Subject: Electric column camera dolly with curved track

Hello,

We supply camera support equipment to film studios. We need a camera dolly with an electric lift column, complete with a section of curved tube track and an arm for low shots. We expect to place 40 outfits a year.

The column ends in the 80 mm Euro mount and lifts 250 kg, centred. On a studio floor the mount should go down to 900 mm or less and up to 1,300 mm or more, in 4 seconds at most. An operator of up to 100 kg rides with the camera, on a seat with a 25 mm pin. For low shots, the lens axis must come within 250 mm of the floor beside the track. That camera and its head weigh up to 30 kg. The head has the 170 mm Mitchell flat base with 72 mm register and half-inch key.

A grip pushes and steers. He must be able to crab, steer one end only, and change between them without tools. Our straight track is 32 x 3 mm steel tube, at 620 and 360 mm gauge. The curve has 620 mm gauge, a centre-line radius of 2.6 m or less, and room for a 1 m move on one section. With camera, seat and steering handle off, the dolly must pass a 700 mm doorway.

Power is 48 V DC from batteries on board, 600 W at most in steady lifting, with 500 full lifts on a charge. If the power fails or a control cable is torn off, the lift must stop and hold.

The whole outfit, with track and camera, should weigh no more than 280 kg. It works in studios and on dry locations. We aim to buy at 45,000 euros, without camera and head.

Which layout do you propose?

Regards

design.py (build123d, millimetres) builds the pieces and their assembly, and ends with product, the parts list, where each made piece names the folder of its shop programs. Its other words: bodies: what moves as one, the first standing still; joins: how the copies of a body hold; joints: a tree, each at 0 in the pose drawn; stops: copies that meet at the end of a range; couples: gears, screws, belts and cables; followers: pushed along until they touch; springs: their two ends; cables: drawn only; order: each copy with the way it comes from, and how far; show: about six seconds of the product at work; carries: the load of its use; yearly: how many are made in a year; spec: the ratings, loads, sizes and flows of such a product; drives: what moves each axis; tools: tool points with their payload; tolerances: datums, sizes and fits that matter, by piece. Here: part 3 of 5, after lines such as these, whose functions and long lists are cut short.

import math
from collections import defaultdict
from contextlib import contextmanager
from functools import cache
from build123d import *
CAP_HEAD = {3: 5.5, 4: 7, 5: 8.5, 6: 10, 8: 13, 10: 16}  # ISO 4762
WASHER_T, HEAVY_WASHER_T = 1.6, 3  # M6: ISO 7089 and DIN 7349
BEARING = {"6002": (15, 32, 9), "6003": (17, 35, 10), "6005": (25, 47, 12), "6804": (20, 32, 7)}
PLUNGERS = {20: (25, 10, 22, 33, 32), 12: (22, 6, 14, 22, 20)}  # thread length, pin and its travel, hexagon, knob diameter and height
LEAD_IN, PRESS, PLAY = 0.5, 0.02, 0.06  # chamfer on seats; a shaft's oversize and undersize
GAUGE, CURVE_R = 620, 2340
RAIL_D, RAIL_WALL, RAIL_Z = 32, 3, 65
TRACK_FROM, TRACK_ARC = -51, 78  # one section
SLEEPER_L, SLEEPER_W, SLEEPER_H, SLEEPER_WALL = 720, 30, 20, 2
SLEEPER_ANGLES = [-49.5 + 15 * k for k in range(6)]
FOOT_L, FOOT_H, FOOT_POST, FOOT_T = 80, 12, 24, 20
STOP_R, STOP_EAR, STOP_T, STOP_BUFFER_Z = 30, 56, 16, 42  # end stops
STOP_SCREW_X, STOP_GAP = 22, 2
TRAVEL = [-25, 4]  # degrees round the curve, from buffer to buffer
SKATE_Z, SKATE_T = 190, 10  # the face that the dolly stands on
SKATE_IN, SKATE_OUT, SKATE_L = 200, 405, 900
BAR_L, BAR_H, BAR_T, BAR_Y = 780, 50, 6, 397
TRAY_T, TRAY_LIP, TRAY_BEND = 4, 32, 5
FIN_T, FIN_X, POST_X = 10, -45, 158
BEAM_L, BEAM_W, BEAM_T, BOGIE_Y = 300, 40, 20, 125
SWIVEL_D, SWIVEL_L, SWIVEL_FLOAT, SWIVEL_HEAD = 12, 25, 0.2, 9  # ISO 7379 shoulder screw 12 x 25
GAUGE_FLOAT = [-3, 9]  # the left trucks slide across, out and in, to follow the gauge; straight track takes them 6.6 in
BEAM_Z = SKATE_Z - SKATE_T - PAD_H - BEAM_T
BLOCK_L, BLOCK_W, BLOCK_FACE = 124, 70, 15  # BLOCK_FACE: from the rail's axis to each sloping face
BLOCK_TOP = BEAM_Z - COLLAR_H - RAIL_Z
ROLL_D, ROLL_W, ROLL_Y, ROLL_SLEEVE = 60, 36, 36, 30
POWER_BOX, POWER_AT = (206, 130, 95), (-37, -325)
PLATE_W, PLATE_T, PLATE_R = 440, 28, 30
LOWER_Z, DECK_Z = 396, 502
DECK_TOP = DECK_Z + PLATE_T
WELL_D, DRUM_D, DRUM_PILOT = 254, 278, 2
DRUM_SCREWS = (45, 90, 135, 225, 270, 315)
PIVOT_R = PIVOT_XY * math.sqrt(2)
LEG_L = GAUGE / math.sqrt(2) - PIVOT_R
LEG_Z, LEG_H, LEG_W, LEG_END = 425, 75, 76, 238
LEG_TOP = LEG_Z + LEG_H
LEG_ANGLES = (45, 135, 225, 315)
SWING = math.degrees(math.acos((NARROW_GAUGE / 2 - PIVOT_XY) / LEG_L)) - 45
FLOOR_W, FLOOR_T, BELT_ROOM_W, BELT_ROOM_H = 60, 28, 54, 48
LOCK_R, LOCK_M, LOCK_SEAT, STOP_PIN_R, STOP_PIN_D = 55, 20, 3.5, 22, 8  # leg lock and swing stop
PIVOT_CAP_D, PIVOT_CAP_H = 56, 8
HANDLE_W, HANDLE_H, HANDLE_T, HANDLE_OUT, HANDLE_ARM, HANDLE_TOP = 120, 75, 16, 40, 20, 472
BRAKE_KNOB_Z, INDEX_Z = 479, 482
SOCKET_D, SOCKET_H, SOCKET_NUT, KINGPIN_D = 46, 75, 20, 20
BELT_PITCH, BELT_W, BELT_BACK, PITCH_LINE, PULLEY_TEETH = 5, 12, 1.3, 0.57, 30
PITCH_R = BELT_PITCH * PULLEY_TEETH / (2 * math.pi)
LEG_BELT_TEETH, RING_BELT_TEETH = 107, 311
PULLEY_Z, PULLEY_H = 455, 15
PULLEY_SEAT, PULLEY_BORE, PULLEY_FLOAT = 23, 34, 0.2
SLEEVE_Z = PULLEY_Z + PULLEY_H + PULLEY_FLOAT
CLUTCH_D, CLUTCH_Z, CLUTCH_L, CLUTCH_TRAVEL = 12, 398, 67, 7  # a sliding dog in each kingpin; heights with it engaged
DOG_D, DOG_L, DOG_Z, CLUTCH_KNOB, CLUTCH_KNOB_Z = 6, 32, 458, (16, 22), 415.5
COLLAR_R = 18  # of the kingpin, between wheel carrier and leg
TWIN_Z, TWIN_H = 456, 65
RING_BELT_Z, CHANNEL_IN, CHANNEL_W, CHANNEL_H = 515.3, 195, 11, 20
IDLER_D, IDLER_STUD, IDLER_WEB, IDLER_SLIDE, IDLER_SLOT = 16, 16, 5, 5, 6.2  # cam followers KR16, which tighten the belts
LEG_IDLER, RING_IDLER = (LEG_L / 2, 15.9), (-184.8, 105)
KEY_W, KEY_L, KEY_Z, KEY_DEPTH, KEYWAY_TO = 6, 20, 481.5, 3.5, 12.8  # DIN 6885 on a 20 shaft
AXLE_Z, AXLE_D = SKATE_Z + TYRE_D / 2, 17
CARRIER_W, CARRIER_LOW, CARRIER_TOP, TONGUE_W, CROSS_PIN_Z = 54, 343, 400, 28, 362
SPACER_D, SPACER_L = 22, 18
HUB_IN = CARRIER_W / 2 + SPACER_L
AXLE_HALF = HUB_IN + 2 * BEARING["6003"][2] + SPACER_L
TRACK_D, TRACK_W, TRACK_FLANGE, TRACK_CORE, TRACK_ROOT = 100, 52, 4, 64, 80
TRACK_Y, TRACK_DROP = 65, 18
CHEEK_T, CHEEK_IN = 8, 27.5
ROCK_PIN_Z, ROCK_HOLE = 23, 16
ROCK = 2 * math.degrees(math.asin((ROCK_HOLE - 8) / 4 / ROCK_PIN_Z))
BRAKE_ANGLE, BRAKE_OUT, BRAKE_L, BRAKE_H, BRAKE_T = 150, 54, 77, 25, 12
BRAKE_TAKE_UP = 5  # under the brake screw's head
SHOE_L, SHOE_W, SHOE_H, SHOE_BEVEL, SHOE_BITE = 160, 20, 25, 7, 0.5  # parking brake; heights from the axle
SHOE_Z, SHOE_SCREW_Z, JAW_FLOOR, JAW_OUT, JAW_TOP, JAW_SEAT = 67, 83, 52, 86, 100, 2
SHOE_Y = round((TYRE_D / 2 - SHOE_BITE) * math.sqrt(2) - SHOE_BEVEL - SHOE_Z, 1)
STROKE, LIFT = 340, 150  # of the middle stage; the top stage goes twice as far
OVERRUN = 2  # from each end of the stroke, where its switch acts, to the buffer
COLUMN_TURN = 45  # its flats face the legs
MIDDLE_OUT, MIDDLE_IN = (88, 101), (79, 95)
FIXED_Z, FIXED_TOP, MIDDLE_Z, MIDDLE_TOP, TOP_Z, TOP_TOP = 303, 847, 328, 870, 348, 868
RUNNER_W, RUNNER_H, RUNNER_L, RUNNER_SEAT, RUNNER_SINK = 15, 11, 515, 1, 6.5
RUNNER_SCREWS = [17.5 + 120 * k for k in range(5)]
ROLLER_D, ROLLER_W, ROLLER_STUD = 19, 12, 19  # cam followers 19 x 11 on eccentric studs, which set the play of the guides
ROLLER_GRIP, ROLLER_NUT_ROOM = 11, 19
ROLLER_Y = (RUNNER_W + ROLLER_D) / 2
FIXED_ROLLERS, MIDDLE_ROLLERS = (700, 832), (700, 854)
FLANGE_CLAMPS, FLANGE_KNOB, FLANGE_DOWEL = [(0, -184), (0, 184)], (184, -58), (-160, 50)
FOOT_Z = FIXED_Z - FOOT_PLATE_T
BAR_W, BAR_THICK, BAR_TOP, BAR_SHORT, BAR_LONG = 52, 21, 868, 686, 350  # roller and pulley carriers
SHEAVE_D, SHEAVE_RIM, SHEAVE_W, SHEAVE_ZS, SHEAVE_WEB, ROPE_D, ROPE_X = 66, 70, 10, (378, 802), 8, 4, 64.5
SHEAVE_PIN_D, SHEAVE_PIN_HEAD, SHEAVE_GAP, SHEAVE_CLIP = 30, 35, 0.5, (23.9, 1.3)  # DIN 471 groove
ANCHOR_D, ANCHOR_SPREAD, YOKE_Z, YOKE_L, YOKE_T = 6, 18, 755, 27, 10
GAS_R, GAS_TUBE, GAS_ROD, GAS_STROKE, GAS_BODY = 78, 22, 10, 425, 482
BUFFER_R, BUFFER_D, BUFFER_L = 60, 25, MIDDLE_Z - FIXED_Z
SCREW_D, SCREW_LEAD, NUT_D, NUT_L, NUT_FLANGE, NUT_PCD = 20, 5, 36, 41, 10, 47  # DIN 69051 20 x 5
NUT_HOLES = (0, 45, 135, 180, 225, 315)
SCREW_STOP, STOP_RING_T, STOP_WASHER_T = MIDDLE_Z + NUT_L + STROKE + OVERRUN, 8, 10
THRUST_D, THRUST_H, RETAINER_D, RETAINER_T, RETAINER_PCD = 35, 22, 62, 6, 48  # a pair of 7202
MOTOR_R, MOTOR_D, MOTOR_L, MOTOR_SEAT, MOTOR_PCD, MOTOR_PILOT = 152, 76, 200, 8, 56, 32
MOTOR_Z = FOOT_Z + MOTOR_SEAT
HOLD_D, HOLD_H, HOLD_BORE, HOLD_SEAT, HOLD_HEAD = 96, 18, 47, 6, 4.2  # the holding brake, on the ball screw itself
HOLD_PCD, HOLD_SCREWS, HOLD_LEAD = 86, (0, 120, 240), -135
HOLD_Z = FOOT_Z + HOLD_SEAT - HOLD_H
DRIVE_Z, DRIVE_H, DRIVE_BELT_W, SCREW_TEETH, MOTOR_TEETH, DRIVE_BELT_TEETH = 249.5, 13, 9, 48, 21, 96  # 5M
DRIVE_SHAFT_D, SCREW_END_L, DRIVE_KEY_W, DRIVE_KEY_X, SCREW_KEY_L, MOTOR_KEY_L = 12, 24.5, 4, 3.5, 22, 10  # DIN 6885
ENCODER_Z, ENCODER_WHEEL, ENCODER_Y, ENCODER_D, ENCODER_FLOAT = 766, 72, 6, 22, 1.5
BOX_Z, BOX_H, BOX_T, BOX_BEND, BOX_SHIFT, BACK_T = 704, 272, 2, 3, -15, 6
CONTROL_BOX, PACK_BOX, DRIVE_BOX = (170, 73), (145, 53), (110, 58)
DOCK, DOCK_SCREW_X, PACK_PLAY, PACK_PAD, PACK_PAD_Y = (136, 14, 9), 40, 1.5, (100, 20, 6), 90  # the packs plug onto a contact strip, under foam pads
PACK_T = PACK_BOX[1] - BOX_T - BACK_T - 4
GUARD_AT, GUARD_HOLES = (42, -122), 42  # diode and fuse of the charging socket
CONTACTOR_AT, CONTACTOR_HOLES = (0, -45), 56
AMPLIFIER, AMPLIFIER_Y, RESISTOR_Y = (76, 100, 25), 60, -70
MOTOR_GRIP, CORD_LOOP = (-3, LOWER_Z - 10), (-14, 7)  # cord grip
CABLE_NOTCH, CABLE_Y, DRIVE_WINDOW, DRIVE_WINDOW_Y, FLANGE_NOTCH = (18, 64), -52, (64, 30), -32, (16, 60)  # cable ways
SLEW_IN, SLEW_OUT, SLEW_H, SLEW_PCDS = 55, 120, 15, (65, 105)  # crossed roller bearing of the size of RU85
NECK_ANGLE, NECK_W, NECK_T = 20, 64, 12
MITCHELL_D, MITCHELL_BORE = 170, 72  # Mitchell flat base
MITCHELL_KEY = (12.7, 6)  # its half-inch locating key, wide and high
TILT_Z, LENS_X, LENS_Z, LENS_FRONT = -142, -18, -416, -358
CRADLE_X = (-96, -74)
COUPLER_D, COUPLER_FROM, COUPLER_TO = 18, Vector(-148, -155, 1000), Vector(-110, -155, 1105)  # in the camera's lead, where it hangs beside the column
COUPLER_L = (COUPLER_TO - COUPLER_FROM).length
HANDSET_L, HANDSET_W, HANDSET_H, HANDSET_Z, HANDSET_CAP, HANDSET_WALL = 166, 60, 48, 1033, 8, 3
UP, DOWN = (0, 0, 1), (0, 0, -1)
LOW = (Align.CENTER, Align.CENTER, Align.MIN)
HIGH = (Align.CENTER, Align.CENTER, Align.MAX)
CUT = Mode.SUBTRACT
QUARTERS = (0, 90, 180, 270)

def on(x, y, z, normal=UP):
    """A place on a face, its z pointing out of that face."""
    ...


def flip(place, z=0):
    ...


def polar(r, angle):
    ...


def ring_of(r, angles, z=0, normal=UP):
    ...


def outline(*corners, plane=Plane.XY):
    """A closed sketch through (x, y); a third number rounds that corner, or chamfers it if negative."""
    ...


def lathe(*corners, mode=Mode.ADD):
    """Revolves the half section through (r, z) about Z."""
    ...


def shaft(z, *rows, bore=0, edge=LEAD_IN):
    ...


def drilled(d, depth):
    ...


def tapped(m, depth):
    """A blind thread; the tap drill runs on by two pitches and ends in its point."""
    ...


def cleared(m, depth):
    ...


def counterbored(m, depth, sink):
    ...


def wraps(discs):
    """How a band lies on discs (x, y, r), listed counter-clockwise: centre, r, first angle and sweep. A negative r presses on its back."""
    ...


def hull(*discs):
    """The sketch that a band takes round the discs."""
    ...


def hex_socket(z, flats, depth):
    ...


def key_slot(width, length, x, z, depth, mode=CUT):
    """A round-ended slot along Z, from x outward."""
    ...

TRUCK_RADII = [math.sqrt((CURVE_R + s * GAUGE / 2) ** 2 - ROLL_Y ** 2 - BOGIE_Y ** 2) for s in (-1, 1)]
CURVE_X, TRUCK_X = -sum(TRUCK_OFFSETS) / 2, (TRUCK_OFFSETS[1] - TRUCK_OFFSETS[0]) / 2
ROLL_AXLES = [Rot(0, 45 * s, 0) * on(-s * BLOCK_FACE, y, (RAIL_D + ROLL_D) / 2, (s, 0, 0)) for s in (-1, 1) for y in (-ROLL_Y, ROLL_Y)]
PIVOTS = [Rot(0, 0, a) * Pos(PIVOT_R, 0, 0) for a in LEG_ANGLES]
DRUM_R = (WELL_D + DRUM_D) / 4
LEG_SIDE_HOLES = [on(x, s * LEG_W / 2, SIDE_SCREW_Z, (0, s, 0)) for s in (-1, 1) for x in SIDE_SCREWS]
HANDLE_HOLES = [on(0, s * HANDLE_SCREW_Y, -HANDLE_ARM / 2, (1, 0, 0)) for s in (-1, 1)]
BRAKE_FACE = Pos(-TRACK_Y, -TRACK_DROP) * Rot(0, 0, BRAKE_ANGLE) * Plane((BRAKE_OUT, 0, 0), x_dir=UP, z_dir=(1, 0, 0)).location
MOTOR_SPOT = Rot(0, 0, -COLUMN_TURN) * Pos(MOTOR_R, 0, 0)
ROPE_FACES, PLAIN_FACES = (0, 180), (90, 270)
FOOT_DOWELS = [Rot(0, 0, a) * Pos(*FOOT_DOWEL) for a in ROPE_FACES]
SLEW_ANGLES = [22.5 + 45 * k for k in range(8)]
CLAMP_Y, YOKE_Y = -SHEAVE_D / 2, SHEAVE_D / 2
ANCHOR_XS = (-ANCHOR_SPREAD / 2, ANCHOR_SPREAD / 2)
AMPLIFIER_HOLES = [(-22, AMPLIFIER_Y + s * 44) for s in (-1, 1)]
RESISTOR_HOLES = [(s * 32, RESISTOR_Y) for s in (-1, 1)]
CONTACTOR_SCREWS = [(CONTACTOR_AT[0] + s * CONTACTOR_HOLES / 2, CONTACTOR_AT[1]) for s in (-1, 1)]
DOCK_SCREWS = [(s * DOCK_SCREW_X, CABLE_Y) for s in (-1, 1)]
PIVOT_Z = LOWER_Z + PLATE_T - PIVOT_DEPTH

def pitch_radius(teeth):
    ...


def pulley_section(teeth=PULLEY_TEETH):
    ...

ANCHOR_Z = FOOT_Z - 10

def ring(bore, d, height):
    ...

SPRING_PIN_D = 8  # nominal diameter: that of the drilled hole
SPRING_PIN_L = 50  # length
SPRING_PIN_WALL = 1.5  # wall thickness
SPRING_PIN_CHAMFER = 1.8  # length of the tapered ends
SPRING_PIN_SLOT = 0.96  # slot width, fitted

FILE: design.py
def make_spring_pin_pin():
    with BuildPart() as pin:
        with Locations((0, 0, -SPRING_PIN_L / 2)):
            Cylinder(SPRING_PIN_D / 2, SPRING_PIN_L)
            chamfer(pin.edges().filter_by(GeomType.CIRCLE), SPRING_PIN_CHAMFER, 0.5 * SPRING_PIN_WALL)
            Cylinder(SPRING_PIN_D / 2 - SPRING_PIN_WALL, SPRING_PIN_L, mode=Mode.SUBTRACT)
        with Locations((0, -SPRING_PIN_D / 2, -SPRING_PIN_L / 2)):
            Box(SPRING_PIN_SLOT, SPRING_PIN_D, SPRING_PIN_L, mode=Mode.SUBTRACT)
    return pin.part


def make_skate_wheel():
    rings = [(ROLL_D / 2 - depth, z + dz) for z in (23, 27) for depth, dz in ((0, -0.8), (0.8, 0), (0, 0.8))]
    with BuildPart() as part:
        lathe((6.1, 2), (12, 2), (ROLL_D / 2, 2, 5), *rings, (ROLL_D / 2, 2 + ROLL_W, 9), (14, 2 + ROLL_W), (12, ROLL_SLEEVE), (6.1, ROLL_SLEEVE),
              (6.1, ROLL_SLEEVE - 2), (8.1, ROLL_SLEEVE - 2), (8.1, 4), (6.1, 4))
    return part.part


def make_skate_wheel_core():
    with BuildPart() as part:
        shaft(0, (12, 4.1), (16, ROLL_SLEEVE - 6.2), (12, 2.1), bore=8.1, edge=0)
    return part.part


def make_power_box():
    length, width, height = POWER_BOX
    with BuildPart() as part:
        Box(length, width, height, align=LOW)
        fillet(part.edges().filter_by(Axis.Z), 5)
        chamfer(part.edges().group_by(Axis.Z)[-1], 2)
        with Locations(*[on(x, -width / 2, height - 14, (0, -1, 0)) for x in (-length / 2 + 12, length / 2 - 20)]):
            Cylinder(7, 3, align=LOW)
        with Locations(*[(x, 20, height) for x in (60, 85)]):
            Cylinder(9, 18, align=LOW)
    return part.part


FLANGED_BUSH_COMPOSITE_BORE = 15  # shaft diameter
FLANGED_BUSH_COMPOSITE_OD = 17  # housing bore
FLANGED_BUSH_COMPOSITE_L = 12  # length in all, flange included
FLANGED_BUSH_COMPOSITE_FLANGE = 23  # flange diameter
FLANGED_BUSH_COMPOSITE_WALL = 1.0  # wall and flange thickness
FLANGED_BUSH_COMPOSITE_CH = 0.6  # length of the 20 degree lead-in outside


def make_flanged_bush_composite_bush():
    lead = FLANGED_BUSH_COMPOSITE_CH * math.tan(math.radians(20))
    with BuildPart() as bush:
        with Locations((0, 0, FLANGED_BUSH_COMPOSITE_WALL - FLANGED_BUSH_COMPOSITE_L)):
            Cylinder(FLANGED_BUSH_COMPOSITE_OD / 2, FLANGED_BUSH_COMPOSITE_L, align=(Align.CENTER, Align.CENTER, Align.MIN))
        chamfer(bush.edges().filter_by(GeomType.CIRCLE).sort_by(Axis.Z)[0], FLANGED_BUSH_COMPOSITE_CH, lead, reference=bush.faces().filter_by(GeomType.CYLINDER)[0])
        Cylinder(FLANGED_BUSH_COMPOSITE_FLANGE / 2, FLANGED_BUSH_COMPOSITE_WALL, align=(Align.CENTER, Align.CENTER, Align.MIN))
        Cylinder(FLANGED_BUSH_COMPOSITE_BORE / 2, 3 * FLANGED_BUSH_COMPOSITE_L, mode=Mode.SUBTRACT)
        fillet(bush.edges().filter_by(GeomType.CIRCLE).group_by(Axis.Z)[-1].sort_by(SortBy.RADIUS)[0], 0.9 * FLANGED_BUSH_COMPOSITE_WALL)  # the bend
        with Locations((0, -FLANGED_BUSH_COMPOSITE_FLANGE / 2, 0)):
            Box(0.1 + 0.008 * FLANGED_BUSH_COMPOSITE_OD, FLANGED_BUSH_COMPOSITE_FLANGE, 3 * FLANGED_BUSH_COMPOSITE_L, mode=Mode.SUBTRACT)  # the joint
    return bush.part


def flanged_pulley(teeth, height, bore):
    with BuildPart() as part:
        extrude(pulley_section(teeth), amount=height)
        with Locations((0, 0, 0), (0, 0, height - 1)):
            Cylinder(round(pitch_radius(teeth) + 2), 1, align=LOW)
        Cylinder(bore / 2, height, align=LOW, mode=CUT)
    return part.part


def make_kingpin_pulley():
    return flanged_pulley(PULLEY_TEETH, PULLEY_H, PULLEY_BORE)


def drive_pulley(teeth):
    """Keyed to its shaft, with a set screw over the key."""
    with BuildPart() as part:
        add(flanged_pulley(teeth, DRIVE_H, DRIVE_SHAFT_D + PRESS))
        Box(7.8, DRIVE_KEY_W, DRIVE_H, align=(Align.MIN, Align.CENTER, Align.MIN), mode=CUT)
        with Locations(on(DRIVE_SHAFT_D / 2, 0, DRIVE_H / 2, (-1, 0, 0))):
            drilled(4, pitch_radius(teeth))
    return part.part


def toothed_belt(teeth, width, phase, pulleys, *idlers):
    """A loop round the pulleys (x, y, pitch radius), listed counter-clockwise, and under any idler on its way back to the first.
    A tooth lies at phase degrees on the first pulley."""
    def discs(out):
        return [(x, y, r + out) for x, y, r in pulleys] + [(*idler, out - BELT_BACK - IDLER_D / 2) for idler in idlers]

    arcs = wraps(discs(0))
    runs = [((after + polar(r_after, first + sweep)) - (centre + polar(r, first + sweep))).length for (centre, r, first, sweep), (after, r_after, _, _) in zip(arcs, arcs[1:] + arcs[:1])]
    length = sum(runs) + sum(r * math.radians(sweep) for _, r, _, sweep in arcs)

    def point(s, out):
        s %= length
        for (centre, r, first, sweep), run in zip(arcs, runs):
            wrap = r * math.radians(sweep)
            if s <= wrap + run + 1e-9:
                return centre + polar(r + out, first + sweep * min(1, s / wrap)) + polar(max(0, s - wrap), first + sweep + 90)
            s -= wrap + run

    start = math.radians((phase - arcs[0][2]) % 360) * pulleys[0][2]
    inside = [point(start + k * length / teeth + u, out) for k in range(teeth) for u, out in ((-1.4, -0.53), (-0.6, -2.3), (0.6, -2.3), (1.4, -0.53))]
    with BuildPart() as part:
        with BuildSketch():
            add(hull(*discs(BELT_BACK)))
            Polygon(*[(p.X, p.Y) for p in inside], align=None, mode=CUT)
        extrude(amount=width / 2, both=True)
    return part.part


LEG_BELT_PHASE = -LEG_ANGLES[0] % (360 / PULLEY_TEETH)


def make_leg_belt():
    return toothed_belt(LEG_BELT_TEETH, BELT_W, LEG_BELT_PHASE + 180, [(0, 0, PITCH_R), (LEG_L, 0, PITCH_R)], LEG_IDLER)


def make_ring_belt():
    return toothed_belt(RING_BELT_TEETH, BELT_W, 240, [(*polar(PIVOT_R, a + 180), PITCH_R) for a in LEG_ANGLES], RING_IDLER)


def make_drive_belt():
    return toothed_belt(DRIVE_BELT_TEETH, DRIVE_BELT_W, 180, [(0, 0, pitch_radius(SCREW_TEETH)), (MOTOR_R, 0, pitch_radius(MOTOR_TEETH))])


def key(width, length):
    with BuildPart() as part:
        key_slot(width, length, 0, 0, width, Mode.ADD)
    return part.part


def plunger_body(m):
    length, pin, flats, _, _ = PLUNGERS[m]
    with BuildPart() as part:
        Cylinder(m / 2, length, align=HIGH)
        with BuildSketch():
            RegularPolygon(flats / 2, 6, major_radius=False)
        extrude(amount=pin)
        Cylinder(pin / 2 + 0.03, 3 * length, mode=CUT)
    return part.part


def plunger_pin(m):
    length, pin, _, knob, height = PLUNGERS[m]
    with BuildPart() as part:
        lathe((0, -length - pin), (pin / 2, -length - pin, -0.6), (pin / 2, pin), (0.3 * knob, pin), (0.33 * knob, pin + 0.4 * height), (knob / 2, pin + 0.55 * height, 2),
              (knob / 2, pin + height, 4), (0, pin + height))
    return part.part


def follower_stud(m, length):
    """Has a hexagon socket at each end."""
    with BuildPart() as part:
        shaft(-length, (m, length), (m + 6, 0.6), (m + 2, ROLLER_W - 2.6), (m + 6, 2), edge=0)
        hex_socket(ROLLER_W, m / 2, 4)
        hex_socket(4 - length, m / 2, 4)
    return part.part


def follower_ring(m, d):
    race, recess, top = m / 2 + 1.03, m / 2 + 3.1, ROLLER_W - 0.4
    with BuildPart() as part:
        lathe((race, 0.65), (d / 2, 0.65, -0.4), (d / 2, top, -0.4), (recess, top), (recess, ROLLER_W - 2.05), (race, ROLLER_W - 2.05))
    return part.part


def make_ball_screw():
    with BuildPart() as part:
        shaft(DRIVE_Z, (DRIVE_SHAFT_D, SCREW_END_L), (15, FIXED_Z - DRIVE_Z - SCREW_END_L), (SCREW_D, SCREW_STOP + STOP_RING_T - FIXED_Z))
        key_slot(DRIVE_KEY_W, SCREW_KEY_L, DRIVE_KEY_X, DRIVE_Z + 1 + SCREW_KEY_L / 2, DRIVE_KEY_W)
        hex_socket(DRIVE_Z + 6, 5, 6)  # to hold it while its lock nut is tightened
        with Locations((0, 0, SCREW_STOP + STOP_RING_T)):
            tapped(6, 14)
    return part.part


def make_ball_nut():
    with BuildPart() as part:
        shaft(-NUT_FLANGE, (58, NUT_FLANGE), (NUT_D, NUT_L), bore=SCREW_D + 0.4)
        Box(60, 44, 4 * NUT_L, mode=Mode.INTERSECT)
        with Locations(*ring_of(NUT_PCD / 2, NUT_HOLES)):
            cleared(6, NUT_FLANGE)
    return part.part


def make_lock_nut():
    with BuildPart() as part:
        shaft(0, (25, 4), (21, 1), bore=15, edge=0)
        with PolarLocations(12.5, 4):
            Box(4, 4, 5, align=LOW, mode=CUT)
    return part.part


def make_motor_case():
    with BuildPart() as part:
        shaft(-3, (MOTOR_PILOT, 3), (MOTOR_D, 18), (MOTOR_D - 2, MOTOR_L - 48), (MOTOR_D, 30), bore=12.06, edge=0.8)
        with Locations((0, 0, 20)):
            Cylinder(23, MOTOR_L - 40, align=LOW, mode=CUT)
        with Locations(*ring_of(MOTOR_PCD / 2, QUARTERS, 0, DOWN)):
            tapped(5, 10)
    return part.part


def make_motor_rotor():
    low = DRIVE_Z - MOTOR_Z
    with BuildPart() as part:
        shaft(low, (DRIVE_SHAFT_D, 20.1 - low), (45, MOTOR_L - 40.2), (DRIVE_SHAFT_D, 20.1))
        key_slot(DRIVE_KEY_W, MOTOR_KEY_L, DRIVE_KEY_X, low + 1 + MOTOR_KEY_L / 2, DRIVE_KEY_W)
    return part.part


def make_brake_body():
    with BuildPart() as part:
        shaft(0, (HOLD_D, HOLD_H), bore=HOLD_BORE)
        with Locations((0, 0, 5)):
            Cylinder(39, 3.4, align=LOW, mode=CUT)
        with Locations(*ring_of(HOLD_PCD / 2, HOLD_SCREWS, 0, DOWN)):
            counterbored(4, HOLD_H, HOLD_HEAD)
    return part.part


def make_brake_disc():
    with BuildPart() as part:
        shaft(0, (24, 5.15), (77, 3.1), (24, 2.25), bore=DRIVE_SHAFT_D + PRESS, edge=0)
        Box(7.8, DRIVE_KEY_W, HOLD_H, align=(Align.MIN, Align.CENTER, Align.MIN), mode=CUT)
    return part.part


def make_gas_spring_tube():
    with BuildPart() as part:
        shaft(-GAS_BODY, (GAS_TUBE, GAS_BODY), edge=1)
        tapped(6, 11)
        with Locations(on(0, 0, -GAS_BODY, DOWN)):
            drilled(GAS_ROD + 0.1, GAS_BODY - 18)
    return part.part


def make_gas_spring_rod():
    with BuildPart() as part:
        shaft(-10, (8, 10), (GAS_ROD + 4, 5), (GAS_ROD, GAS_STROKE + 20))
    return part.part


def make_buffer():
    with BuildPart() as part:
        shaft(-10, (6, 10), (BUFFER_D, BUFFER_L), edge=1)
    return part.part


def make_limit_switch():
    with BuildPart() as part:
        shaft(-22, (8, 22))
    return part.part


def make_encoder_case():
    with BuildPart() as part:
        shaft(8, (ENCODER_D, 30))
        with Locations(on(0, 0, 8, DOWN)):
            drilled(4.06, 14)
    return part.part


def make_encoder_wheel():
    with BuildPart() as part:
        shaft(-4, (ENCODER_WHEEL - 3, 8), (10, 3.8), (4, 14))
        Torus(ENCODER_WHEEL / 2 - 1.5, 1.5, mode=CUT)
    return part.part


def make_encoder_tyre():
    with BuildPart() as part:
        Torus(ENCODER_WHEEL / 2 - 1.5, 1.5)
    return part.part


def slew_ring(bore, outside, pcd, top):
    with BuildPart() as part:
        add(ring(bore, outside, SLEW_H))
        with Locations(*ring_of(pcd / 2, SLEW_ANGLES, SLEW_H * top, UP if top else DOWN)):
            drilled(5.5, SLEW_H)
            drilled(9.2, 5.4)
    return part.part


def clamping_lever(m, stud, length=66):
    with BuildPart() as part:
        shaft(-stud, (m, stud), (13, 4), (20, 14), edge=1)
        extrude(outline((0, 7), (length, 10, 3), (length, 18, 3), (0, 17), plane=Plane.XZ), amount=7, both=True)
    return part.part


def star_knob(m, stud, d):
    with BuildPart() as part:
        shaft(-stud, (m, stud), (0.45 * d, 0.33 * d), (d, 0.32 * d), edge=1)
        with PolarLocations(0.58 * d, 7):
            Cylinder(0.16 * d, d, align=LOW, mode=CUT)
    return part.part


STUD = 6  # of a male and female standoff


def standoff(m, length, stud=True):
    with BuildPart() as part:
        with BuildSketch():
            RegularPolygon(CAP_HEAD[m] / 2, 6, major_radius=False)
        extrude(amount=length)
        if stud:
            Cylinder(m / 2, STUD, align=HIGH)
        with Locations((0, 0, length), *[on(0, 0, 0, DOWN)] * (not stud)):
            drilled(m, min(2.2 * m, length - 1.5))
    return part.part


def make_battery_pack():
    """21 cells of 18 x 65 lie in one layer, seven across, clear of the pillar and of the channel with its contacts."""
    with BuildPart() as part:
        Box(PACK_BOX[0] - 2 * (BOX_T + PACK_PLAY), BOX_H - 2 * (BOX_T + PACK_PLAY), PACK_T, align=LOW)
        fillet(part.edges(), 4)
        Cylinder(6.5, PACK_T, align=LOW, mode=CUT)
        with Locations((0, CABLE_Y)):
            Box(PACK_BOX[0], DOCK[1] + 1, DOCK[2], align=LOW, mode=CUT)
    return part.part


def make_pack_pad():
    with BuildPart() as part:
        Box(*PACK_PAD, align=LOW)
    return part.part


def footed(body, base, holes):
    """An electric unit on a flat foot with two M4 holes."""
    with BuildPart() as part:
        Box(*base, 3, align=LOW)
        Box(*body, align=LOW)
        with Locations(*[(*xy, 3) for xy in holes]):
            cleared(4, 3)
    return part.part


def make_amplifier():
    width, length, height = AMPLIFIER
    return footed((width, length - 24, height), (width, length), [(x, y - AMPLIFIER_Y) for x, y in AMPLIFIER_HOLES])


def make_braking_resistor():
    return footed((50, 16, 16), (74, 20), [(x, 0) for x, _ in RESISTOR_HOLES])


def make_contactor():
    return footed((42, 40, 44), (CONTACTOR_HOLES + 12, 26), [(x, 0) for x, _ in CONTACTOR_SCREWS])


def make_pack_dock():
    return footed((60, *DOCK[1:]), DOCK[:2], [(x, 0) for x, _ in DOCK_SCREWS])


def make_charge_guard():
    return footed((30, 16, 14), (GUARD_HOLES + 10, 16), [(s * GUARD_HOLES / 2, 0) for s in (-1, 1)])


def panel_part(d, deep, head, high):
    """Stands through a round hole in a panel; its thread takes a nut behind."""
    with BuildPart() as part:
        shaft(-deep, (d - 2, deep - 8), (d, 8), (head, high), edge=0.8)
    return part.part

def panel_nut(d):
    with BuildPart() as part:
        with BuildSketch():
            RegularPolygon(d / 2 + 1.5, 6, major_radius=False)
            Circle(d / 2, mode=CUT)
        extrude(amount=2.5)
    return part.part


def make_charge_socket():
    """Its contacts are sleeves, sunk in the insulator."""
    with BuildPart() as part:
        add(panel_part(16, 16, 19, 7))
        with BuildSketch(Plane.XY.offset(7)):
            Circle(7)
            Circle(5.8, mode=CUT)
            with PolarLocations(3.5, 4):
                Circle(0.85)
        extrude(amount=-7, mode=CUT)
    return part.part


def make_handset_socket():
    with BuildPart() as part:
        add(panel_part(16, 14, 19, 2))
        shaft(2, (16, 8))
    return part.part


def make_handset_plug():
    with BuildPart() as part:
        shaft(0, (19, 11), (17, 18), (10, 8))
        with Locations(on(0, 0, 0, DOWN)):
            drilled(16, 7)
    return part.part


def make_lead_coupler():
    with BuildPart() as part:
        shaft(0, (10, 16), (COUPLER_D, COUPLER_L / 2 - 18), (COUPLER_D - 4, 4), (COUPLER_D - 2, COUPLER_L / 2 - 18), (10, 16), edge=1)
    return part.part


def make_selector():
    with BuildPart() as part:
        add(panel_part(10, 22, 14, 3))
        shaft(3, (28, 12), edge=1.5)
    return part.part


def rocker(length, width, deep, wall, high):
    """Snaps into a rectangular cut-out."""
    with BuildPart() as part:
        Box(length, width, deep, align=HIGH)
        Box(length + 3, width + 3, 2, align=LOW)
        extrude(outline((-length / 2 + 1, 2), (length / 2 - 1, 2), (length / 2 - 1, high - 2), (0, high - 3), (-length / 2 + 1, high), plane=Plane.XZ), amount=width / 2 - 1, both=True)
        with Locations((0, 0, -wall)):
            Box(length + 1.2, width / 2, 2, align=HIGH)
    return part.part


def make_stop_button():
    with BuildPart() as part:
        add(panel_part(16, 24, 20, 5))
        lathe((0, 5), (7, 5), (7, 13), (15, 13, 1), (15, 27, 6), (0, 27))
    return part.part


def make_head_base():
    with BuildPart() as part:
        shaft(-50, (80, 8), (60, 28), (MITCHELL_D, 5), (MITCHELL_D - 4, 3), (MITCHELL_D, 6), (MITCHELL_BORE - 0.2, 20), (12, 140))
        with Locations(Rot(0, 0, NECK_ANGLE) * Pos(MITCHELL_D / 2 - 20, 0)):
            Box(25, *MITCHELL_KEY, align=LOW)
    return part.part


def make_head_cup():
    r, rim, top = MITCHELL_D / 2, 14, 77
    with BuildPart() as part:
        with BuildSketch(Plane.XZ):
            with BuildLine():
                dome = ThreePointArc((r - 5, rim), (64, 48), (38, top - 8))
                Polyline(dome @ 1, (43, top - 8), (43, top), (6.5, top), (6.5, top - 16), (32, top - 16), (r - 14, rim - 2), (r - 14, 0), (r, 0), (r, rim), dome @ 0)
            make_face()
        revolve(axis=Axis.Z)
        rib = extrude(outline((r - 8, rim - 1), (r - 1, rim - 1), (68, 51, 40), (42, top - 7), (36, top - 12), (58, 44), plane=Plane.XZ), amount=4, both=True, mode=Mode.PRIVATE)
        with PolarLocations(0, 8):
            add(rib)
        with PolarLocations(r, 16, 11.25):
            Box(16, 16, 8, align=LOW, mode=CUT)
    return part.part


def make_head_knob():
    with BuildPart() as part:
        shaft(0, (40, 8), (62, 38), edge=3)
        with PolarLocations(36, 6):
            Cylinder(9, 46, align=LOW, mode=CUT)
        with Locations(on(0, 0, 0, DOWN)):
            drilled(12, 40)
    return part.part


def make_head_body():
    with BuildPart() as part:
        shaft(-96, (180, 81.8), edge=3)
        with Locations(on(0, 0, TILT_Z, (1, 0, 0))):
            shaft(-138, (140, 40), (40, 26), (140, 22), (146, 140), (140, 22), edge=3)
        with Locations((-118, 0, -19)):
            Box(40, 96, 110, align=HIGH)
        with Locations((-95, 0, -19)):
            Box(60, 90, 44, align=HIGH)
        with Locations((sum(CRADLE_X) / 2, 0, -66)):
            Box(26, 200, 40, align=HIGH, mode=CUT)
        with Locations(*[Rot(0, 0, a) * on(89, 0, -78, (1, 0, 0)) for a in (-120, -65)]):
            Cylinder(8, 8, align=LOW)
        with Locations((0, 0, -14.2)):
            drilled(60.1, 30)
        with Locations((0, 0, -41.9)):
            drilled(80.2, 8.2)
    return part.part


CAMERA_SCREWS = [on(CRADLE_X[0], y, -320, (-1, 0, 0)) for y in (-20, 20)]


def make_head_cradle():
    with BuildPart() as part:
        with BuildSketch(Plane.YZ.offset(CRADLE_X[0])):
            with Locations((0, TILT_Z)):
                Circle(66)
                RectangleRounded(76, 200, 8, align=(Align.CENTER, Align.MAX))
                Circle(20.05, mode=CUT)
        extrude(amount=CRADLE_X[1] - CRADLE_X[0])
        with Locations(*CAMERA_SCREWS):
            cleared(10, CRADLE_X[1] - CRADLE_X[0])
    return part.part


EYEPIECE = (114, -120, -122)


def make_camera():
    x, y, z = EYEPIECE
    with BuildPart() as part:
        with Locations((CRADLE_X[1], 30, -405)):
            Box(150, 310, 205, align=(Align.MIN, Align.CENTER, Align.CENTER))
        fillet(part.edges().filter_by(Axis.X), 30)
        with Locations((24, 60, -290)):
            Box(125, 250, 40)
        with Locations(on(LENS_X, -120, LENS_Z, (0, -1, 0))):
            shaft(0, (96, 60), (112, 50), (104, 20), (118, 60), (138, -LENS_FRONT - 310), edge=2)
            with Locations((0, 0, -LENS_FRONT - 120)):
                drilled(128, 10)
        with Locations((x, y, z)):
            shaft(-260, (56, 60), (50, 150), (58, 36), (44, 14), edge=2)
        with Locations((85, y + 15, -355)):
            Box(60, 50, 46)
        with Locations((x + 8, y - 30, -372)):
            Cylinder(11, 230, align=HIGH)
        with Locations(*[on(-100, -70, h, (-1, 0, 0)) for h in (-400, -470)]):
            shaft(-27, (20, 60), (12, 22))
        with Locations(*[hole * Pos(0, 0, CRADLE_X[0] - CRADLE_X[1]) for hole in CAMERA_SCREWS]):
            tapped(10, 16)
    return part.part


def make_lens_ring():
    with BuildPart() as part:
        lathe((69 - 2 * PRESS, 0), (108, 0, 3), (108, 24, 4), (98, 24), (96, 20), (76, 20), (74, 24), (69 - 2 * PRESS, 24))
        with Locations(Rot(0, 0, -48) * on(106, 0, 12, (1, 0, 0))):
            shaft(0, (6, 4), (12, 8), edge=1)  # the knob of its band
    return part.part


def make_eyecup():
    with BuildPart() as part:
        lathe((21.3, -14), (34, -14, 4), (42, 14, 6), (40, 30, 5), (24, 30, 5), (18, 0), (21.3, 0))
    return part.part


def make_cord_bush():
    with BuildPart() as part:
        shaft(-HANDSET_WALL - 3, (9.6, 1.5), (11, 1.5), (10, HANDSET_WALL), (13, 4), bore=4.5, edge=0)
    return part.part


def cord_grip(cable):
    with BuildPart() as part:
        with BuildSketch(Plane.XZ):
            Polygon((CORD_LOOP[0], 0), (7, 0), (7, 2.5), (CORD_LOOP[0], 2.5), align=None)
            with Locations(CORD_LOOP):
                Circle(5)
                Circle(cable / 2, mode=CUT)
        extrude(amount=6, both=True)
        with Locations((0, 0, 2.5)):
            cleared(5, 2.5)
    return part.part


def make_insert():
    with BuildPart() as part:
        shaft(-5, (4, 5), bore=3, edge=0)
    return part.part


# ================================================================ where each copy goes, on which body, and in what order
# Screws and nuts that aren't worked by hand go in with medium thread lock.
places, bodies, order, joins, joints, couples, stops, springs, followers = defaultdict(list), defaultdict(list), [], [], [], [], [], [], []
open_groups = [order]


def copy_of(piece, body, place):
    places[piece].append(place)
    bodies[body].append(f"{piece}-{len(places[piece])}")
    return bodies[body][-1]


def way_of(place, way=UP):
    return [round(v, 5) for v in (place * Pos(way)).position - place.position]


def spot(place, point=(0, 0, 0)):
    return [round(v, 3) for v in (place * Pos(point)).position]


def step(copies, place, way=UP, travel=60, **more):
    """way: where the copies come from, in the frame of place; a list is a path of several moves."""
    how = more or ({"path": [way_of(place, move) for move in way]} if isinstance(way, list) else {"from": way_of(place, way), "travel": travel})
    open_groups[-1].append({"put": copies, **how} if open_groups[-1] else {"put": copies})


def fit(piece, body, *spots, way=UP, travel=60, **more):
    """Puts a copy at each spot; those that come the same way go in together."""
    copies, ways = [copy_of(piece, body, place) for place in spots], defaultdict(list)
    for name, place in zip(copies, spots):
        ways[str(way_of(place, way[0] if isinstance(way, list) else way)).replace("-0.0,", "0.0,")].append((name, place))
    for same in ways.values():
        step([name for name, _ in same], same[0][1], way, travel, **more)
    return copies if len(copies) > 1 else copies[0]


def unit(place, *parts, way=UP, travel=60):
    """The fixed and the moving part of a bought unit, as (piece, body), in one step."""
    copies = [copy_of(piece, body, place) for piece, body in parts]
    step(copies, place, way, travel)
    return copies


@contextmanager
def group(name, place=Location(), way=UP, travel=100):
    """What is fitted inside it is built aside, then put in as one."""
    open_groups.append([])
    yield
    built = open_groups.pop()
    open_groups[-1].append({"group": name, "steps": built})
    how = {"path": [way_of(place, move) for move in way]} if isinstance(way, list) else {"from": way_of(place, way), "travel": travel}
    open_groups[-1].append({"put": ["@" + name], **(how if any("put" in s for s in open_groups[-1]) else {})})


def screws(kind, m, length, body, *spots):
    return fit(f"{kind} screw M{m}x{length}", body, *spots, travel=length + 12)


def nuts(m, body, *spots):
    return fit(f"Nut M{m}", body, *spots, travel=25)


def joint(name, kind, parent, place, axis=UP, child=None, **more):
    joints.append({"name": name, "type": kind, "on": parent, "moves": child or name, "at": spot(place), "axis": way_of(place, axis), **more})
    return name


def bearing(size, place, shaft_body, housing_body, housing=None, way=UP, travel=30):
    inner, outer = unit(place, (f"Bearing {size} inner", shaft_body), (f"Bearing {size} outer", housing_body), way=way, travel=travel)
    if housing:
        joins.append([outer, housing, "press"])
    return inner


def upright(x=0, y=0, z=0, x_dir=(1, 0, 0), z_dir=(0, -1, 0)):
    return Plane((x, y, z), x_dir=x_dir, z_dir=z_dir).location


def sideways(x=0, y=0, z=0):
    """x across, y up, z along the parent's x."""
    return upright(x, y, z, (0, 1, 0), (1, 0, 0))


def on_curve(angle, radius, z=0):
    return Pos(CURVE_X, 0, z) * Rot(0, 0, angle) * Pos(radius, 0, 0)


def plan_track():
    radii = (CURVE_R - GAUGE / 2, CURVE_R + GAUGE / 2)
    feet = defaultdict(list)
    sleepers = fit("Sleeper", "track", *[on_curve(a, CURVE_R, SLEEPER_H / 2) for a in SLEEPER_ANGLES])
    for angle, sleeper in zip(SLEEPER_ANGLES, sleepers):
        for r in radii:
            feet[r].append(fit("Rail foot", "track", on_curve(angle, r) * upright(0, FOOT_T / 2, SLEEPER_H), way=(0, 1, 0)))
            joins.append([feet[r][-1], sleeper, "weld"])
    for name, r in zip(("Inner rail", "Outer rail"), radii):
        with group(name.lower()):
            tube = fit(name, "track", on_curve(TRACK_FROM, 0, RAIL_Z))
            joins.append([fit("Rail pin", "track", on_curve(TRACK_FROM + TRACK_ARC, r) * on(0, 0, RAIL_Z, (0, 1, 0))), tube, "weld"])
        joins.extend([foot, tube, "weld"] for foot in feet[r])
    for tube, r, truck in zip(("Inner rail-1", "Outer rail-1"), radii, TRUCK_RADII):  # the trucks meet the buffers on both rails at once
        edge = r - BUFFER_D / 2 + 1
        lead = math.degrees(math.asin(GAUGE / 2 / truck) + math.atan(BOGIE_Y / truck) + math.asin(BLOCK_L / 2 / edge) + math.atan(BUFFER_L / edge))
        for end, side in zip(TRAVEL, (-1, 1)):
            upper = on_curve(end + side * lead, r) * Rot(0, 0, 90 + 90 * side) * upright(0, 0, RAIL_Z)
            for piece, half, travel in (("Track stop", upper, 40), ("Track stop cap", upper * Rot(0, 0, 180), 25)):
                joins.append([fit(piece, "track", half, way=(0, 1, 0), travel=travel), tube, "clamp"])
            screws("Cap", 6, 40, "track", *[upper * on(s * STOP_SCREW_X, -STOP_R, STOP_T / 2, (0, -1, 0)) for s in (-1, 1)])
            fit("Rubber buffer", "track", upper * on(0, STOP_BUFFER_Z, 0, DOWN), travel=30)


OFF_TRACK = {"travel.slide": 80}  # the rails steer the trucks; they swivel freely once the skate is lifted
POST_MEETS = -24.3  # the front right truck's swing ends at the skate post


def plan_truck(name, radius, angle):
    truck = on_curve(angle, radius)
    swing = math.degrees(math.asin((abs(truck.position.X) - SKATE_IN - BEAM_W / 2) / (BEAM_L - BEAM_W) * 2))  # until its beam meets the tray's lip
    swivel = [POST_MEETS if name == "front right truck" else -swing - angle, swing - angle]
    if "left" in name:
        joint(name, "turn-slide", "skate", Pos(truck.position) * Pos(0, 0, BEAM_Z), (1, 0, 0), about=list(UP), range={"turn": swivel, "slide": GAUGE_FLOAT}, after=OFF_TRACK)
    else:
        joint(name, "hinge", "skate", truck * Pos(0, 0, BEAM_Z), range=swivel, after=OFF_TRACK)
    with group(name, way=DOWN):
        fit("Truck beam", name, truck * Pos(0, 0, BEAM_Z))
        for end in (-1, 1):
            bogie = f"{name} {'lead' if end < 0 else 'trail'} bogie"
            at = on_curve(angle + end * math.degrees(math.atan(BOGIE_Y / radius)), math.hypot(radius, BOGIE_Y), RAIL_Z)
            joint(bogie, "hinge", name, at * Pos(0, 0, BLOCK_TOP), after=OFF_TRACK)
            with group(bogie, way=DOWN):
                fit("Truck block", bogie, at)
                for k, axle in enumerate(ROLL_AXLES, 1):
                    wheel = joint(f"{bogie} wheel {k}", "hinge", bogie, at * axle * Pos(0, 0, ROLL_W / 2))
                    unit(at * axle, ("Skate wheel core", bogie), ("Skate wheel", wheel))
                    screws("Cap", 8, 45, bogie, at * axle * Pos(0, 0, ROLL_SLEEVE))
                fit("Swivel collar", bogie, at * Pos(0, 0, BLOCK_TOP))
            fit("Shoulder screw", bogie, at * Pos(0, 0, BLOCK_TOP + SWIVEL_L))
        fit("Truck pad", name, truck * Pos(0, 0, BEAM_Z + BEAM_T))
    fit("Shoulder screw", name, truck * Pos(0, 0, BEAM_Z + BEAM_T + SWIVEL_L))


def plan_skate():
    joint("travel", "turn-slide", "track", Pos(CURVE_X, 0, RAIL_Z), child="skate", range={"turn": TRAVEL, "slide": [0, OFF_TRACK["travel.slide"]]}, comes_out=True)
    with group("skate", travel=200):
        tray = fit("Skate tray", "skate", Pos(0, 0, SKATE_Z))
        plates = [fit(piece, "skate", Rot(0, 0, a) * Pos(0, 0, SKATE_Z - SKATE_T)) for piece, a in (("Skate plate", 0), ("Slotted skate plate", 180))]
        bars = fit("Skate bar", "skate", *[Rot(0, 0, a) * upright(0, -BAR_Y, SKATE_Z) for a in (0, 180)], way=(0, 1, 0))
        joins.extend([bar, other, "weld"] for bar in bars for other in (tray, *plates))
        for piece, x in (("Skate fin", FIN_X), ("Skate post", POST_X)):
            joins.append([fit(piece, "skate", upright(x, FIN_T - BAR_Y, SKATE_Z - TRAY_T), way=(0, -1, 0)), tray, "weld"])
        for side, radius in zip(("left", "right"), TRUCK_RADII):
            for end, sign in (("front", -1), ("rear", 1)):
                plan_truck(f"{end} {side} truck", radius, sign * math.degrees(math.asin(GAUGE / 2 / radius)))
    joins.append([fit("Camera power box", "skate", Pos(*POWER_AT, SKATE_Z), travel=150), tray, "rests"])


def plan_wheel_unit(corner, steer, kingpin):
    """Two studio wheels on one axle, and a rocking bogie with two track wheels between them. The rear corners have a parking brake."""
    axle, rear = kingpin * Pos(0, 0, AXLE_Z), "rear" in corner
    carrier = Pos(axle.position) if rear else axle
    bogie = axle * Rot(ROCK, 0, 0)
    rock = joint(f"{corner} bogie", "hinge", steer, axle, (1, 0, 0), range=[-2 * ROCK, 0], holds_by="load", after={"off skate": 150})
    with group(f"{corner} wheels", way=DOWN):
        block = fit("Rear wheel carrier" if rear else "Wheel carrier", steer, carrier)
        joins.append([fit("Dowel 8x70", steer, axle * on(-35, 0, ROCK_PIN_Z, (1, 0, 0)), travel=80), block, "press"])
        fit("Wheel axle", steer, axle * sideways(), travel=130)
        sides = [axle * Rot(0, 0, a) * sideways(CARRIER_W / 2) for a in (0, 180)]
        fit("Axle spacer", steer, *sides, travel=70)
        fit("Bogie cheek", rock, bogie * sideways(-CHEEK_IN - CHEEK_T), way=DOWN, travel=70)
        wheels = []
        for end, y in (("braked", -TRACK_Y), ("free", TRACK_Y)):
            at = bogie * sideways(0, y, -TRACK_DROP)
            wheel = joint(f"{corner} {end} track wheel", "hinge", rock, at)
            with group(wheel, at):
                core = fit("Track wheel", wheel, at)
                wheels.append(fit("Track tread", wheel, at, in_place="poured"))
                joins.append([wheels[-1], core, "overmould"])
                fit("Track wheel pin", rock, at)
                for face in (at, flip(at)):
                    bearing("6002", face * Pos(0, 0, TRACK_W / 2 - BEARING["6002"][2]), rock, wheel, core)
        fit("Bogie cheek", rock, bogie * sideways(CHEEK_IN), travel=70)
        screws("Button", 8, 20, rock, *[bogie * on(s * (CHEEK_IN + CHEEK_T), y, -TRACK_DROP, (s, 0, 0)) for s in (-1, 1) for y in (-TRACK_Y, TRACK_Y)])
        bar = bogie * sideways() * BRAKE_FACE
        fit("Brake bar", rock, bar)
        screws("Cap", 4, 16, rock, *[bar * Pos(s * (CHEEK_IN + CHEEK_T / 2), 0, BRAKE_T - 4.5) for s in (-1, 1)])
        joints[-2]["holds_by"] = [fit("Brake screw", rock, bar * Pos(0, 0, BRAKE_T + BRAKE_TAKE_UP)), wheels[0]]
        tyres = []
        for k, side in enumerate(sides, 1):
            at = side * Pos(0, 0, SPACER_L)
            wheel = joint(f"{corner} studio wheel {k}", "hinge", steer, at)
            with group(wheel, at):
                hub = fit("Wheel hub", wheel, at)
                tyres.append((joints[-1], fit("Studio tyre", wheel, at, in_place="poured")))
                joins.append([tyres[-1][1], hub, "overmould"])
                bearing("6003", at, steer, wheel, hub, way=DOWN)
                fit("Axle spacer", steer, at * Pos(0, 0, BEARING["6003"][2]))
                bearing("6003", at * Pos(0, 0, BEARING["6003"][2] + SPACER_L), steer, wheel, hub)
            fit("Wheel screw", steer, at * Pos(0, 0, AXLE_HALF - HUB_IN))
        if rear:
            fit("Shoe spring", steer, carrier * on(0, JAW_FLOOR - JAW_SEAT, SHOE_SCREW_Z, (0, 1, 0)))
            shoe = fit("Parking shoe", steer, carrier * Pos(0, SHOE_Y, SHOE_Z), way=(0, 1, 0))
            fit("Parking knob", steer, carrier * on(0, SHOE_Y + SHOE_W, SHOE_SCREW_Z, (0, 1, 0)))
            for hinge, tyre in tyres:
                hinge["holds_by"] = [shoe, tyre]
    joins.append([fit("Spring pin 8x50", steer, carrier * on(0, -SPRING_PIN_L / 2, CROSS_PIN_Z - AXLE_Z, (0, -1, 0)), travel=70), block, "press"])


CORNERS = ("rear right", "rear left", "front left", "front right")
WHEELS_FREE = {"off skate": 150, **{f"{corner} index": PLUNGERS[12][1] for corner in CORNERS}}


def plan_idler(name, body, at, grip):
    """Slid against its belt until that is tight, and locked by the nut."""
    unit(at, ("Belt idler stud", body), ("Belt idler", joint(name, "hinge", body, at * Pos(0, 0, ROLLER_W / 2))), travel=30)
    fit("Washer M6", body, flip(at, -grip), travel=30)
    nuts(6, body, flip(at, -grip - WASHER_T))


def plan_leg(corner, pivot, angle):
    leg, steer, twin = f"{corner} leg", f"{corner} steering", f"{corner} twin pulley"
    at, turn = pivot * Pos(0, 0, LEG_Z), 180 * ("left" in corner)
    end = pivot * Pos(LEG_L, 0, 0)
    kingpin = end * Rot(0, 0, turn - angle)
    joint(leg, "hinge", "chassis", at, range=[-SWING, SWING], after={"off skate": 150, f"{corner} leg lock": PLUNGERS[LOCK_M][1]})
    joint(steer, "hinge", leg, end * Pos(0, 0, LEG_Z), after=WHEELS_FREE)
    steering, side = joints[-1], 1 if angle % 180 < 90 else -1  # in every other leg the belt lies the other way up
    joint(twin, "hinge", "chassis", pivot * Pos(0, 0, TWIN_Z))
    with group(leg, travel=250):
        floor = fit("Leg floor", leg, at)
        joins.append([fit("Flanged bush", leg, flip(at)), floor, "press"])
        thrust = bearing("6005", end * Pos(0, 0, LEG_Z), steer, leg, floor, way=DOWN)
        pin = fit("Kingpin", steer, kingpin, way=DOWN, travel=130)
        joins.append([thrust, pin, "press"])
        clutch = f"{corner} clutch"
        rod = fit("Clutch rod", clutch, kingpin, way=DOWN, travel=130)
        joins.append([fit("Dowel 6x32", clutch, kingpin * on(DOG_L / 2, 0, DOG_Z, (-1, 0, 0)), travel=40), rod, "press"])
        clamp = fit("Clutch knob", clutch, kingpin * on(-COLLAR_R, 0, CLUTCH_KNOB_Z, (-1, 0, 0)), travel=40)
        joint(clutch, "slide", steer, kingpin * Pos(0, 0, CLUTCH_KNOB_Z), range=[-CLUTCH_TRAVEL, 0], holds_by=[clamp, pin])
        with group(f"{corner} pulley"):
            pulley = fit("Kingpin pulley", steer, end * Pos(0, 0, PULLEY_Z) * Rot(0, 0, side * (LEG_BELT_PHASE - math.degrees(LEG_L / PITCH_R))))
            joins.append([fit("Clutch hub", steer, kingpin * Pos(0, 0, PULLEY_Z), way=DOWN), pulley, "press"])
        keyed = kingpin * Rot(0, 0, 90)
        fit("Key 6x6x20", steer, keyed * Pos(KINGPIN_D / 2 - KEY_DEPTH, 0, KEY_Z), way=(1, 0, 0), travel=10)
        sleeve = fit("Index sleeve", steer, keyed * Pos(0, 0, SLEEVE_Z), travel=80)
        fit("Pivot shaft", "chassis", pivot * Pos(0, 0, PIVOT_Z))
        with group(twin):
            hub = pivot * Rot(0, 0, -angle) * Pos(0, 0, TWIN_Z)
            double = fit("Twin pulley", twin, hub)
            bearing("6002", hub, "chassis", twin, double, way=DOWN)
            fit("Pivot spacer", "chassis", hub * Pos(0, 0, BEARING["6002"][2]))
            bearing("6002", hub * Pos(0, 0, TWIN_H - BEARING["6002"][2]), "chassis", twin, double)
        fit("Shim ring", "chassis", hub * Pos(0, 0, TWIN_H))
        idler = at * Pos(LEG_IDLER[0], side * LEG_IDLER[1], FLOOR_T)
        fit("Heavy washer M6", leg, idler)
        plan_idler(f"{corner} idler", leg, idler * Pos(0, 0, HEAVY_WASHER_T), HEAVY_WASHER_T + IDLER_WEB)
        belt = fit("Leg belt", leg, pivot * Pos(0, 0, PULLEY_Z + PULLEY_H / 2) * Rot(90 - 90 * side, 0, 0), in_place="wound")
        shell = fit("Leg", leg, at, travel=130)
        screws("Cap", 6, 20, leg, *[at * hole for hole in LEG_SIDE_HOLES])
        bearing("6804", end * Pos(0, 0, LEG_TOP - BEARING["6804"][2]), steer, leg, shell, travel=60)
        fit("Corner socket", steer, kingpin * Pos(0, 0, LEG_TOP))
        grip = pivot * Pos(LEG_END, 0, HANDLE_TOP)
        fit("Loop handle", leg, grip, way=(1, 0, 0))
        screws("Cap", 6, 40, leg, *[grip * Pos(HANDLE_OUT - 12, 0, 0) * hole for hole in HANDLE_HOLES])
        knob = fit("Steering brake knob", leg, end * upright(0, LEG_W / 2 + 1, BRAKE_KNOB_Z, (1, 0, 1), (0, 1, 0)))
        steering["holds_by"] = [knob, sleeve]
        index = end * on(0, -LEG_W / 2, INDEX_Z, (0, -1, 0))
        unit(index, ("Index plunger body", leg), ("Index plunger knob", joint(f"{corner} index", "slide", leg, index, range=[0, PLUNGERS[12][1]])))
        fit("Pivot ring", "chassis", pivot * Pos(0, 0, LEG_TOP))
        plan_wheel_unit(corner, steer, kingpin)
    return steer, twin, pulley, double, belt


def plan_chassis():
    plate = fit("Lower plate", "chassis", Pos(0, 0, LOWER_Z))
    fit("Drum", "chassis", Pos(0, 0, LOWER_Z + PLATE_T - DRUM_PILOT))
    screws("Cap", 6, 35, "chassis", *ring_of(DRUM_R, DRUM_SCREWS, LOWER_Z + 7, DOWN))
    for pin in fit("Dowel 8x24", "chassis", *[pivot * Pos(STOP_PIN_R, 0, LEG_Z + 5 - 24) for pivot in PIVOTS]):
        joins.append([pin, plate, "press"])
    drives = [plan_leg(*leg) for leg in zip(CORNERS, PIVOTS, LEG_ANGLES)]
    screws("Countersunk", 8, 30, "chassis", *[pivot * on(0, 0, LOWER_Z, DOWN) for pivot in PIVOTS])
    for k, (corner, pivot) in enumerate(zip(CORNERS, PIVOTS), 1):
        at = pivot * on(-LOCK_R, 0, LOWER_Z + LOCK_SEAT, DOWN)
        _, pin = unit(at, ("Leg lock body", "chassis"), ("Leg lock pin", joint(f"{corner} leg lock", "slide", "chassis", at, range=[0, PLUNGERS[LOCK_M][1]])))
        next(j for j in joints if j["name"] == f"{corner} leg")["holds_by"] = [pin, f"Leg floor-{k}"]
    ring_belt = fit("Ring belt", "chassis", Pos(0, 0, RING_BELT_Z), in_place="wound")
    steer, twin, pulley, double, belt = drives[1]  # the corner with the steering rod leads the other three
    couples.append({"follows": twin, "drive": steer, "between": [double, pulley], "belt": belt})
    for other_steer, other_twin, other_pulley, other_double, other_belt in drives[:1] + drives[2:]:
        couples.append({"follows": other_twin, "drive": twin, "between": [other_double, double], "belt": ring_belt})
        couples.append({"follows": other_steer, "drive": other_twin, "between": [other_pulley, other_double], "belt": other_belt})
    with group("deck"):
        fit("Deck", "chassis", Pos(0, 0, DECK_Z))
        plan_idler("ring belt idler", "chassis", on(*RING_IDLER, DECK_Z + CHANNEL_H, DOWN), PLATE_T - CHANNEL_H)
    screws("Cap", 6, 35, "chassis", *ring_of(DRUM_R, DRUM_SCREWS, DECK_TOP - 7))
    fit("Pivot cap", "chassis", *[pivot * Pos(0, 0, DECK_TOP) for pivot in PIVOTS])
    screws("Countersunk", 8, 25, "chassis", *[pivot * Pos(0, 0, DECK_TOP + PIVOT_CAP_H) for pivot in PIVOTS])
    joins.append([fit("Dowel 8x40", "chassis", Pos(*FLANGE_DOWEL, DECK_TOP - 20)), "Deck-1", "press"])


COLUMN = Rot(0, 0, COLUMN_TURN)
MIDDLE, TOP = COLUMN * Pos(0, 0, LIFT), COLUMN * Pos(0, 0, 2 * LIFT)
LIFT_RANGE = [-LIFT - OVERRUN, STROKE - LIFT + OVERRUN]


def plan_rollers(body, spots):
    for at in spots:
        unit(at, ("Guide roller stud", body), ("Guide roller", joint(f"guide roller {len(places['Guide roller']) + 1}", "hinge", body, at * Pos(0, 0, ROLLER_W / 2))), travel=30)
    nuts(8, body, *[flip(at, -ROLLER_GRIP) for at in spots])


def plan_runners(body, frame, face, z):
    for a in QUARTERS:
        at = frame * Rot(0, 0, a) * upright(face - RUNNER_SEAT, 0, z, UP, (1, 0, 0))
        fit("Runner", body, at, travel=20)
        screws("Cap", 5, 12, body, *[at * Pos(x, 0, RUNNER_H - RUNNER_SINK) for x in RUNNER_SCREWS])


def plan_lift_drive():
    """The foot plate with the screw and its brake, the motor, and the toothed belt between them."""
    foot = fit("Foot plate", "chassis", COLUMN * Pos(0, 0, FOOT_Z))
    joins.extend([pin, foot, "press"] for pin in fit("Dowel 8x24", "chassis", *[COLUMN * at * Pos(0, 0, FIXED_Z - 12) for at in FOOT_DOWELS]))
    joint("lift screw", "hinge", "chassis", Pos(0, 0, FIXED_Z))
    joint("motor", "hinge", "chassis", COLUMN * MOTOR_SPOT * Pos(0, 0, MOTOR_Z))
    unit(Pos(0, 0, FIXED_Z - THRUST_H), ("Thrust bearing inner", "lift screw"), ("Thrust bearing outer", "chassis"))
    fit("Bearing retainer", "chassis", COLUMN * Pos(0, 0, FIXED_Z))
    screws("Countersunk", 5, 16, "chassis", *[COLUMN * hole for hole in ring_of(RETAINER_PCD / 2, QUARTERS, FIXED_Z + RETAINER_T)])
    buffers = fit("Rubber buffer", "chassis", *[COLUMN * hole for hole in ring_of(BUFFER_R, PLAIN_FACES, FIXED_Z - OVERRUN)])
    stops.append({"joint": "lift", "at": LIFT_RANGE[0], "between": ["Nut plate-1", buffers[0]]})
    with group("ball screw"):
        step([copy_of("Ball screw", "lift screw", COLUMN), copy_of("Ball nut", "middle stage", MIDDLE * Pos(0, 0, MIDDLE_Z))], COLUMN)
        fit("Nut plate", "middle stage", MIDDLE * Pos(0, 0, MIDDLE_Z), travel=300)
        screws("Button", 6, 20, "middle stage", *[MIDDLE * hole for hole in ring_of(NUT_PCD / 2, NUT_HOLES, MIDDLE_Z - NUT_FLANGE, DOWN)])
        fit("Stop ring", "lift screw", Pos(0, 0, SCREW_STOP))
        fit("Stop washer", "lift screw", Pos(0, 0, SCREW_STOP + STOP_RING_T))
        joins.append(["Stop ring-1", "Stop washer-1", "glue"])
        screws("Cap", 6, 20, "lift screw", Pos(0, 0, SCREW_STOP + STOP_RING_T + STOP_WASHER_T))
    fit("Lock nut", "lift screw", COLUMN * Pos(0, 0, FIXED_Z - THRUST_H - 5), way=DOWN)
    motor = COLUMN * MOTOR_SPOT
    unit(motor * Pos(0, 0, MOTOR_Z), ("Servo motor", "chassis"), ("Servo motor rotor", "motor"), travel=100)
    screws("Cap", 5, 16, "chassis", *[motor * hole for hole in ring_of(MOTOR_PCD / 2, QUARTERS, FOOT_Z, DOWN)])
    for length, body, at in ((SCREW_KEY_L, "lift screw", COLUMN), (MOTOR_KEY_L, "motor", motor)):
        fit(f"Key 4x4x{length}", body, at * Pos(DRIVE_KEY_X, 0, DRIVE_Z + 1 + length / 2), way=(1, 0, 0), travel=10)
    unit(COLUMN * Pos(0, 0, HOLD_Z), ("Holding brake", "chassis"), ("Holding brake disc", "lift screw"), way=DOWN)
    screws("Cap", 4, 25, "chassis", *[COLUMN * hole for hole in ring_of(HOLD_PCD / 2, HOLD_SCREWS, HOLD_Z + HOLD_HEAD, DOWN)])
    for piece, body, at in (("Screw pulley", "lift screw", COLUMN), ("Motor pulley", "motor", motor)):
        fit(piece, body, at * Pos(0, 0, DRIVE_Z), way=DOWN)
        fit("Set screw M4x6", body, at * on(DRIVE_KEY_X + DRIVE_KEY_W + 6, 0, DRIVE_Z + DRIVE_H / 2, (1, 0, 0)), travel=40)
    belt = fit("Drive belt", "chassis", COLUMN * Rot(0, 0, -COLUMN_TURN) * Pos(0, 0, DRIVE_Z + DRIVE_H / 2), in_place="wound")
    couples.append({"follows": "lift screw", "drive": "lift", "ratio": -360 / SCREW_LEAD, "between": ["Ball screw-1", "Ball nut-1"], "unit": True})
    couples.append({"follows": "motor", "drive": "lift screw", "between": ["Motor pulley-1", "Screw pulley-1"], "belt": belt})


def plan_carrier(face):
    at = MIDDLE * Rot(0, 0, face) * upright(MIDDLE_IN[0], 0, 0, UP, (-1, 0, 0))
    with group(f"carrier {face // 90 + 1}", at, DOWN):
        bar = fit("Pulley carrier" if face in ROPE_FACES else "Roller carrier", "middle stage", at)
        plan_rollers("middle stage", [at * Pos(z, s * ROLLER_Y, BAR_THICK) for z in MIDDLE_ROLLERS for s in (-1, 1)])
        for z in SHEAVE_ZS * (face in ROPE_FACES):
            joins.append([fit("Sheave pin", "middle stage", at * Pos(z, 0, 0), way=DOWN), bar, "press"])
            hub, width = at * Pos(z, 0, SHEAVE_WEB + SHEAVE_GAP), BEARING["6005"][2]
            sheave = joint(f"rope sheave {len(places['Rope sheave']) + 1}", "hinge", "middle stage", hub)
            with group(sheave, hub):
                bearing("6005", hub, "middle stage", sheave, fit("Rope sheave", sheave, hub * Pos(0, 0, (width - SHEAVE_W) / 2)))
            fit("Circlip 25", "middle stage", hub * Pos(0, 0, width), in_place="opened")


def plan_anchor(face):
    """Holds one run of a rope still, so that the top stage goes twice as far as the middle one."""
    yoke = COLUMN * Rot(0, 0, face) * Pos(ROPE_X, YOKE_Y, YOKE_Z)
    with group(f"anchor {face // 180 + 1}", yoke, (0, 1, 0)):
        fit("Anchor yoke", "chassis", yoke)
        fit("Rope stop", "chassis", yoke * Pos(0, 0, YOKE_T), flip(yoke))
        fit("Anchor bar", "chassis", *[yoke * Pos(x, 0, ANCHOR_Z - YOKE_Z) for x in ANCHOR_XS], way=DOWN, travel=25)
        fit("Nut M6", "chassis", *[yoke * Pos(x, 0, FIXED_Z - YOKE_Z) for x in ANCHOR_XS], way=DOWN, travel=50)
